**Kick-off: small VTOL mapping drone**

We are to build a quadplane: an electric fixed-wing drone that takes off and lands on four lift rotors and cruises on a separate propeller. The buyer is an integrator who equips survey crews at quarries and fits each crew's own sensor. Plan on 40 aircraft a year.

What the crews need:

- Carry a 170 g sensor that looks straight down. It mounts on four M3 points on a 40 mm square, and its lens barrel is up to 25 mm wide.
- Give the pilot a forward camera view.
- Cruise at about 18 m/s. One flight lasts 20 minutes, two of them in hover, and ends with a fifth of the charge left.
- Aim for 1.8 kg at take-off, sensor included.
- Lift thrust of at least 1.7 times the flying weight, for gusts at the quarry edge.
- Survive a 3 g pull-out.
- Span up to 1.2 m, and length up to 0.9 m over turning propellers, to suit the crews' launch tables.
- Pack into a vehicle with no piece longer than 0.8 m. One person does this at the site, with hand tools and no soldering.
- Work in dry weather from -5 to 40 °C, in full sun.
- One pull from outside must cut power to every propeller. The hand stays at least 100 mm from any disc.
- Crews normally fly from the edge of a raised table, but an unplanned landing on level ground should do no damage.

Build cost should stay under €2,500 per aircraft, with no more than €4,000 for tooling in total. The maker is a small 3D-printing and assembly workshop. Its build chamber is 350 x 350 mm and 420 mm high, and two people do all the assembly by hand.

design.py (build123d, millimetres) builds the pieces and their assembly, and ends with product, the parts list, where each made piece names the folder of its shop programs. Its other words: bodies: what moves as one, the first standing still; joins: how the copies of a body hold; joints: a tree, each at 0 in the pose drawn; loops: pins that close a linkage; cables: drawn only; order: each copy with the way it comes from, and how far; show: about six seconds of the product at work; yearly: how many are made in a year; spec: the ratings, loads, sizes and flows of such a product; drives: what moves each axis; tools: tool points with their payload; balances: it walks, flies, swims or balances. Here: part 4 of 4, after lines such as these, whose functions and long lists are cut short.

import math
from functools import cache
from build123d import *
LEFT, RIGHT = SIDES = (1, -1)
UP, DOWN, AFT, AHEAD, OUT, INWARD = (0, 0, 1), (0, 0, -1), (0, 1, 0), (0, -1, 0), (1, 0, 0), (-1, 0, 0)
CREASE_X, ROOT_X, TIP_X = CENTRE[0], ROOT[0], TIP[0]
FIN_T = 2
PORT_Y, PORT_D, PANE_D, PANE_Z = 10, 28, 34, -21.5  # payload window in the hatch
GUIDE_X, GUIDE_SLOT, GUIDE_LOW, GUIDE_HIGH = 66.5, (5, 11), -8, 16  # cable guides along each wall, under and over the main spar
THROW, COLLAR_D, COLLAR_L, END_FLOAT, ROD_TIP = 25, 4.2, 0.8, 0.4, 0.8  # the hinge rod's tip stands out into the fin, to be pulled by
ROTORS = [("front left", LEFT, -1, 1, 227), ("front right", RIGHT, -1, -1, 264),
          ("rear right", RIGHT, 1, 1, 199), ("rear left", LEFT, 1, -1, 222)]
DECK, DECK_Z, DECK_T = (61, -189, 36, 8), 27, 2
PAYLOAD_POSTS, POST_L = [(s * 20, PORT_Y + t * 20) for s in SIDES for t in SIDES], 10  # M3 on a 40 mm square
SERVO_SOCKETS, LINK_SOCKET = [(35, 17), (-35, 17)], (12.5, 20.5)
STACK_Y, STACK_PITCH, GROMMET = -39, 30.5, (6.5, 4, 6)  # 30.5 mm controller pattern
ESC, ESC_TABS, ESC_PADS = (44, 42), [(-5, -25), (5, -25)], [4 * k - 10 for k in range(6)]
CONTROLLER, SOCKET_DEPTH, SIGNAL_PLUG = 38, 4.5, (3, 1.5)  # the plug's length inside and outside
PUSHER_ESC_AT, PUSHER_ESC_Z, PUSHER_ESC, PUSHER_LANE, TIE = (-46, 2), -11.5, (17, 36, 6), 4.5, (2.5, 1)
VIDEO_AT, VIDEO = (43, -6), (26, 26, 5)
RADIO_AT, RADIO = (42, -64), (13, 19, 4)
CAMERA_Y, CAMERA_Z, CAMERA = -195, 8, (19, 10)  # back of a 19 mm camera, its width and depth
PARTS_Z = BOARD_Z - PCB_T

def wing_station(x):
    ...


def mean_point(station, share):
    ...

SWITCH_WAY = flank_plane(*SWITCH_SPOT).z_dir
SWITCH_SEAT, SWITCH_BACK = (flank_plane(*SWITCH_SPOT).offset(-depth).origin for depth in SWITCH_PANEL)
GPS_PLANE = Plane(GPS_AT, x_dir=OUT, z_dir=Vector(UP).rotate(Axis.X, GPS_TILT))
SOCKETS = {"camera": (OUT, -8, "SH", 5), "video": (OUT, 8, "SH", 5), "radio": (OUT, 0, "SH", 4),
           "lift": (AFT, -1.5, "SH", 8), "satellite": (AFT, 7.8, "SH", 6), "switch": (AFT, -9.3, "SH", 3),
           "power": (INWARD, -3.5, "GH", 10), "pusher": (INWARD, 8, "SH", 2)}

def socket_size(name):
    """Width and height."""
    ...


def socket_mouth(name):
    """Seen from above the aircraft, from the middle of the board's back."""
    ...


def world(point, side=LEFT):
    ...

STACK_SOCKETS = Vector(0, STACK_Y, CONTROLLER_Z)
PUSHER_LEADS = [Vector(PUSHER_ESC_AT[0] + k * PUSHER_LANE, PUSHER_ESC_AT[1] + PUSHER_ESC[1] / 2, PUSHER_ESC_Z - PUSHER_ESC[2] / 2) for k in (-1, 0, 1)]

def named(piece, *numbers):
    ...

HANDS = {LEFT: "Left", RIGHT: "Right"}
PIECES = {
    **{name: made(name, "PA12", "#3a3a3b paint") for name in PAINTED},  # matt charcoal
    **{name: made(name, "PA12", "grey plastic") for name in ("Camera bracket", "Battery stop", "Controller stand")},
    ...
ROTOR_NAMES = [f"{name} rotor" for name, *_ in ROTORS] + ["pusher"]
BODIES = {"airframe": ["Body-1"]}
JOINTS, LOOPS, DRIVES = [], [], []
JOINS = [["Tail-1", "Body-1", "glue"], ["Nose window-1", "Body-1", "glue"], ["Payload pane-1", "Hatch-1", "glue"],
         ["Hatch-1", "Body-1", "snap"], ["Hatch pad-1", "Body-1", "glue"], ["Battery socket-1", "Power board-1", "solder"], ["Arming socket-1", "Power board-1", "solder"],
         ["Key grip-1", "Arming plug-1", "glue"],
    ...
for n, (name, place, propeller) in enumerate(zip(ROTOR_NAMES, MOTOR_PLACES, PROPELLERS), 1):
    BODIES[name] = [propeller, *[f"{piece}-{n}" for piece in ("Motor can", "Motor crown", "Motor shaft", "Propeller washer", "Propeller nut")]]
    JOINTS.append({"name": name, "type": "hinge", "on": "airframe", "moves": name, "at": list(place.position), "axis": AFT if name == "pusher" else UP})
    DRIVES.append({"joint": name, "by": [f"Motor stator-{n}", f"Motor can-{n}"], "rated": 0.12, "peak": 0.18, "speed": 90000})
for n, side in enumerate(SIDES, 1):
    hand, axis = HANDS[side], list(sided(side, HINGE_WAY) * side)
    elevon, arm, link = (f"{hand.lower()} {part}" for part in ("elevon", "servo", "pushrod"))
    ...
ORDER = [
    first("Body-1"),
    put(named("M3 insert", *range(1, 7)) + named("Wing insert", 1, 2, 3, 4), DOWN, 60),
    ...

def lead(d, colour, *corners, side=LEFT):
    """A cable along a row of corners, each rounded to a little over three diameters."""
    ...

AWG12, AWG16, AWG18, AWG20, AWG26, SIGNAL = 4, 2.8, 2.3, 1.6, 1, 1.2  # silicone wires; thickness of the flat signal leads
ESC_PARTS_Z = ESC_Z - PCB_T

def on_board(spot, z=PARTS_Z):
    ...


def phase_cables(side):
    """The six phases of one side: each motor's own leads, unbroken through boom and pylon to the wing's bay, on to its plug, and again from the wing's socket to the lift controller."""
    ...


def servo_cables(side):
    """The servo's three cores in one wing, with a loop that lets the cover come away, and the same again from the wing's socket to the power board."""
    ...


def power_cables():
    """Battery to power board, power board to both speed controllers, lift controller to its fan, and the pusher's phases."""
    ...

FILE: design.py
def signal_cables():
    """One flat lead from each of the flight controller's plugs."""
    def from_socket(name, colour, run, drop, *onward):
        way, mouth = Vector(SOCKETS[name][0]), STACK_SOCKETS + socket_mouth(name)
        corner = mouth + way * (run - CONTROLLER / 2)
        return lead(SIGNAL, colour, mouth + way * SIGNAL_PLUG[1], corner, *([(corner.X, corner.Y, drop)] if drop else []), *onward)
    receiver = [GPS_PLANE.from_local_coords(spot) for spot in ((-8, -30, 6), (-8, -12.5, 2.5))]
    button, link = [SWITCH_SEAT - SWITCH_WAY * depth for depth in (28, 11)], on_board(LINK_SOCKET, PARTS_Z - 4)
    near, far, module_z, pusher_z = 25, 28, DECK_Z - 2.5, PUSHER_LEADS[0].Z  # the leads turn this far from the middle of the stack
    level, esc_z = (STACK_SOCKETS + socket_mouth("radio")).Z, ESC_PARTS_Z - socket_size("lift")[1] / 2
    return [
        from_socket("power", "white", near, None, (-near, -55, level), (-near, link.Y, 10), (link.X, link.Y, 10), link),
        from_socket("switch", "white", near, 8, (-78, STACK_Y + near, 8), *button),
        from_socket("pusher", "white", near, None, (-near, -10, level), (-near, -10, pusher_z), (PUSHER_ESC_AT[0] + PUSHER_ESC[0] / 2, -10, pusher_z)),
        from_socket("camera", "yellow", near, None, (near, -55, level), (near, -55, 3), (GUIDE_X, -55, 3), (GUIDE_X, -110, GUIDE_LOW), (GUIDE_X, -150, GUIDE_LOW),
                    (GUIDE_X, CAMERA_Y + 6, CAMERA_Z), (0, CAMERA_Y + 6, CAMERA_Z), (0, CAMERA_Y, CAMERA_Z)),
        from_socket("radio", "white", far, None, (far, RADIO_AT[1], level), (far, RADIO_AT[1], module_z), (RADIO_AT[0] - RADIO[0] / 2, RADIO_AT[1], module_z)),
        from_socket("video", "yellow", near, None, (near, VIDEO_AT[1], level), (near, VIDEO_AT[1], module_z), (VIDEO_AT[0] - VIDEO[0] / 2, VIDEO_AT[1], module_z)),
        from_socket("lift", "white", far, None, (0, STACK_Y + far, esc_z), (0, STACK_Y + ESC[1] / 2 - 0.3, esc_z)),
        from_socket("satellite", "white", near, None, (receiver[0].X, STACK_Y + near, 13), (receiver[0].X, 145, 13), *receiver)]


# Rails
#   14.8 V, battery 5000 mAh 50C, by 12 AWG and XT90 to the power board and its shunts: 32 A in hover, and 57 A with the pusher at full throttle.
#   All five motors could take 125 A; the flight controller reads the shunts and holds the sum to the connectors' 90 A.
#   The pack has no cut-off or common fuse, which would drop the aircraft: the flight controller counts the charge used,
#   and lands with a fifth of it left, or at 3.5 V a cell after allowing for the sag under load
#   14.8 V to the drives, through the arming key: pulling it cuts all five motors, whatever the controllers do. The pusher's branch has a 40 A fuse
#   Behind the key a load-dump diode takes what the motors give back if they brake without the battery: it bears 70 J, against 45 J in five rotors
#   at hover speed, and holds the rail to 25 V at 90 A. The controllers are made for 25.2 V, and each has 35 V low-ESR capacitors at its supply pads
#   5 V 2 A, four converters ahead of the key, each with a fuse before it and a 1.1 A resettable one behind it, so that a short stays in its branch:
#   flight controller with receivers and switch lamp (0.4 A); camera and transmitter (0.5 A); left servo; right servo (0.8 A each at stall)
# Loads
#   four lift motors, 25 A peak: lift controller 4 x 35 A, fed by 12 AWG; three 18 AWG each, in a row of their own, through bullet connectors,
#   wing connector and wing, and by bullet connectors under the wing's cover to the motor's own 18 AWG leads, which have no joint in pylon, boom or mount
#   fan, 0.12 A: from the lift controller's own 5 V outlet; it keeps the 5 to 9 W of a hover within 40 K of the outside air
#   pusher motor, 25 A peak: pusher controller 35 A, fed by 16 AWG; three 20 AWG through bullet connectors and the tail.
#   Its sink has 30 cm2 in the airstream, 7 K/W with its bond at 18 m/s: the 5.5 W of 17 A raise it by under 40 K
#   two servos: power and pulses from the power board's sockets, through the wing connectors; the pulses come over the board's link lead
#   link lead, latched, 10 poles: 5 V twice, the camera's 5 V, three grounds, voltage, current, and both servos' pulses
#   satellite receiver, 6 poles: 5 V, ground, two serial lines, and the compass's clock and data
#   camera, video transmitter, radio receiver and both speed controllers: one lead each to the flight controller
#   arming switch: input of the flight controller, which keeps all five motors still while it is off
# The motors have no brakes or encoders: their controllers sense the back voltage and brake electrically.
# Motors, booms, servos and the deck all come off without a soldering iron.
CABLES = [*[cable for side in SIDES for cable in phase_cables(side) + servo_cables(side)], *power_cables(), *signal_cables()]


def running(lift, pusher, left=0, right=0):
    return {**{name: 360 * lift * rotor[3] for name, rotor in zip(ROTOR_NAMES, ROTORS)}, "pusher": 360 * pusher, "left elevon": left, "right elevon": right}


THRUST, WING_LIFT = 11, 22  # newtons: one rotor at full throttle, and one wing panel in a pull-out at 3 g
product = {
    "name": "Tailless VTOL quadplane",
    "yearly": 40,
    "pieces": PIECES,
    "bodies": BODIES,
    "joins": JOINS,
    "joints": JOINTS,
    "loops": LOOPS,
    "drives": DRIVES,
    "tools": [{"on": "Deck-1", "at": world((0, PORT_Y, DECK_Z - POST_L)), "payload_kg": 0.17}],
    "balances": True,
    "cables": CABLES,
    "order": ORDER,
    "show": [{"move": running(4, 0), "seconds": 1.5, "steady": True},  # hover
             {"move": running(8, 3, THROW, THROW), "seconds": 1.5, "steady": True},  # transition
             {"move": running(8, 6, -THROW, THROW), "seconds": 1, "steady": True},  # cruise: roll one way
             {"move": running(8, 9, THROW, -THROW), "seconds": 1, "steady": True},  # and the other
             {"move": running(11, 10), "seconds": 1.2, "steady": True}],  # back to hover
    "spec": {"size": [2 * (TIP_X + FIN_T), None, None], "volts": 14.8,
             "grams": 1800,
             "loads": [*[{"on": mount, "newtons": THRUST, "way": UP} for mount in named("Motor mount", 1, 2, 3, 4)],
                       {"on": "Firewall-1", "newtons": THRUST, "way": AHEAD},
                       *[{"on": f"{hand} wing-1", "newtons": WING_LIFT, "way": UP, "at": world(mean_point(wing_station(300), 0.25), side)}
                         for side, hand in HANDS.items()]]},
}
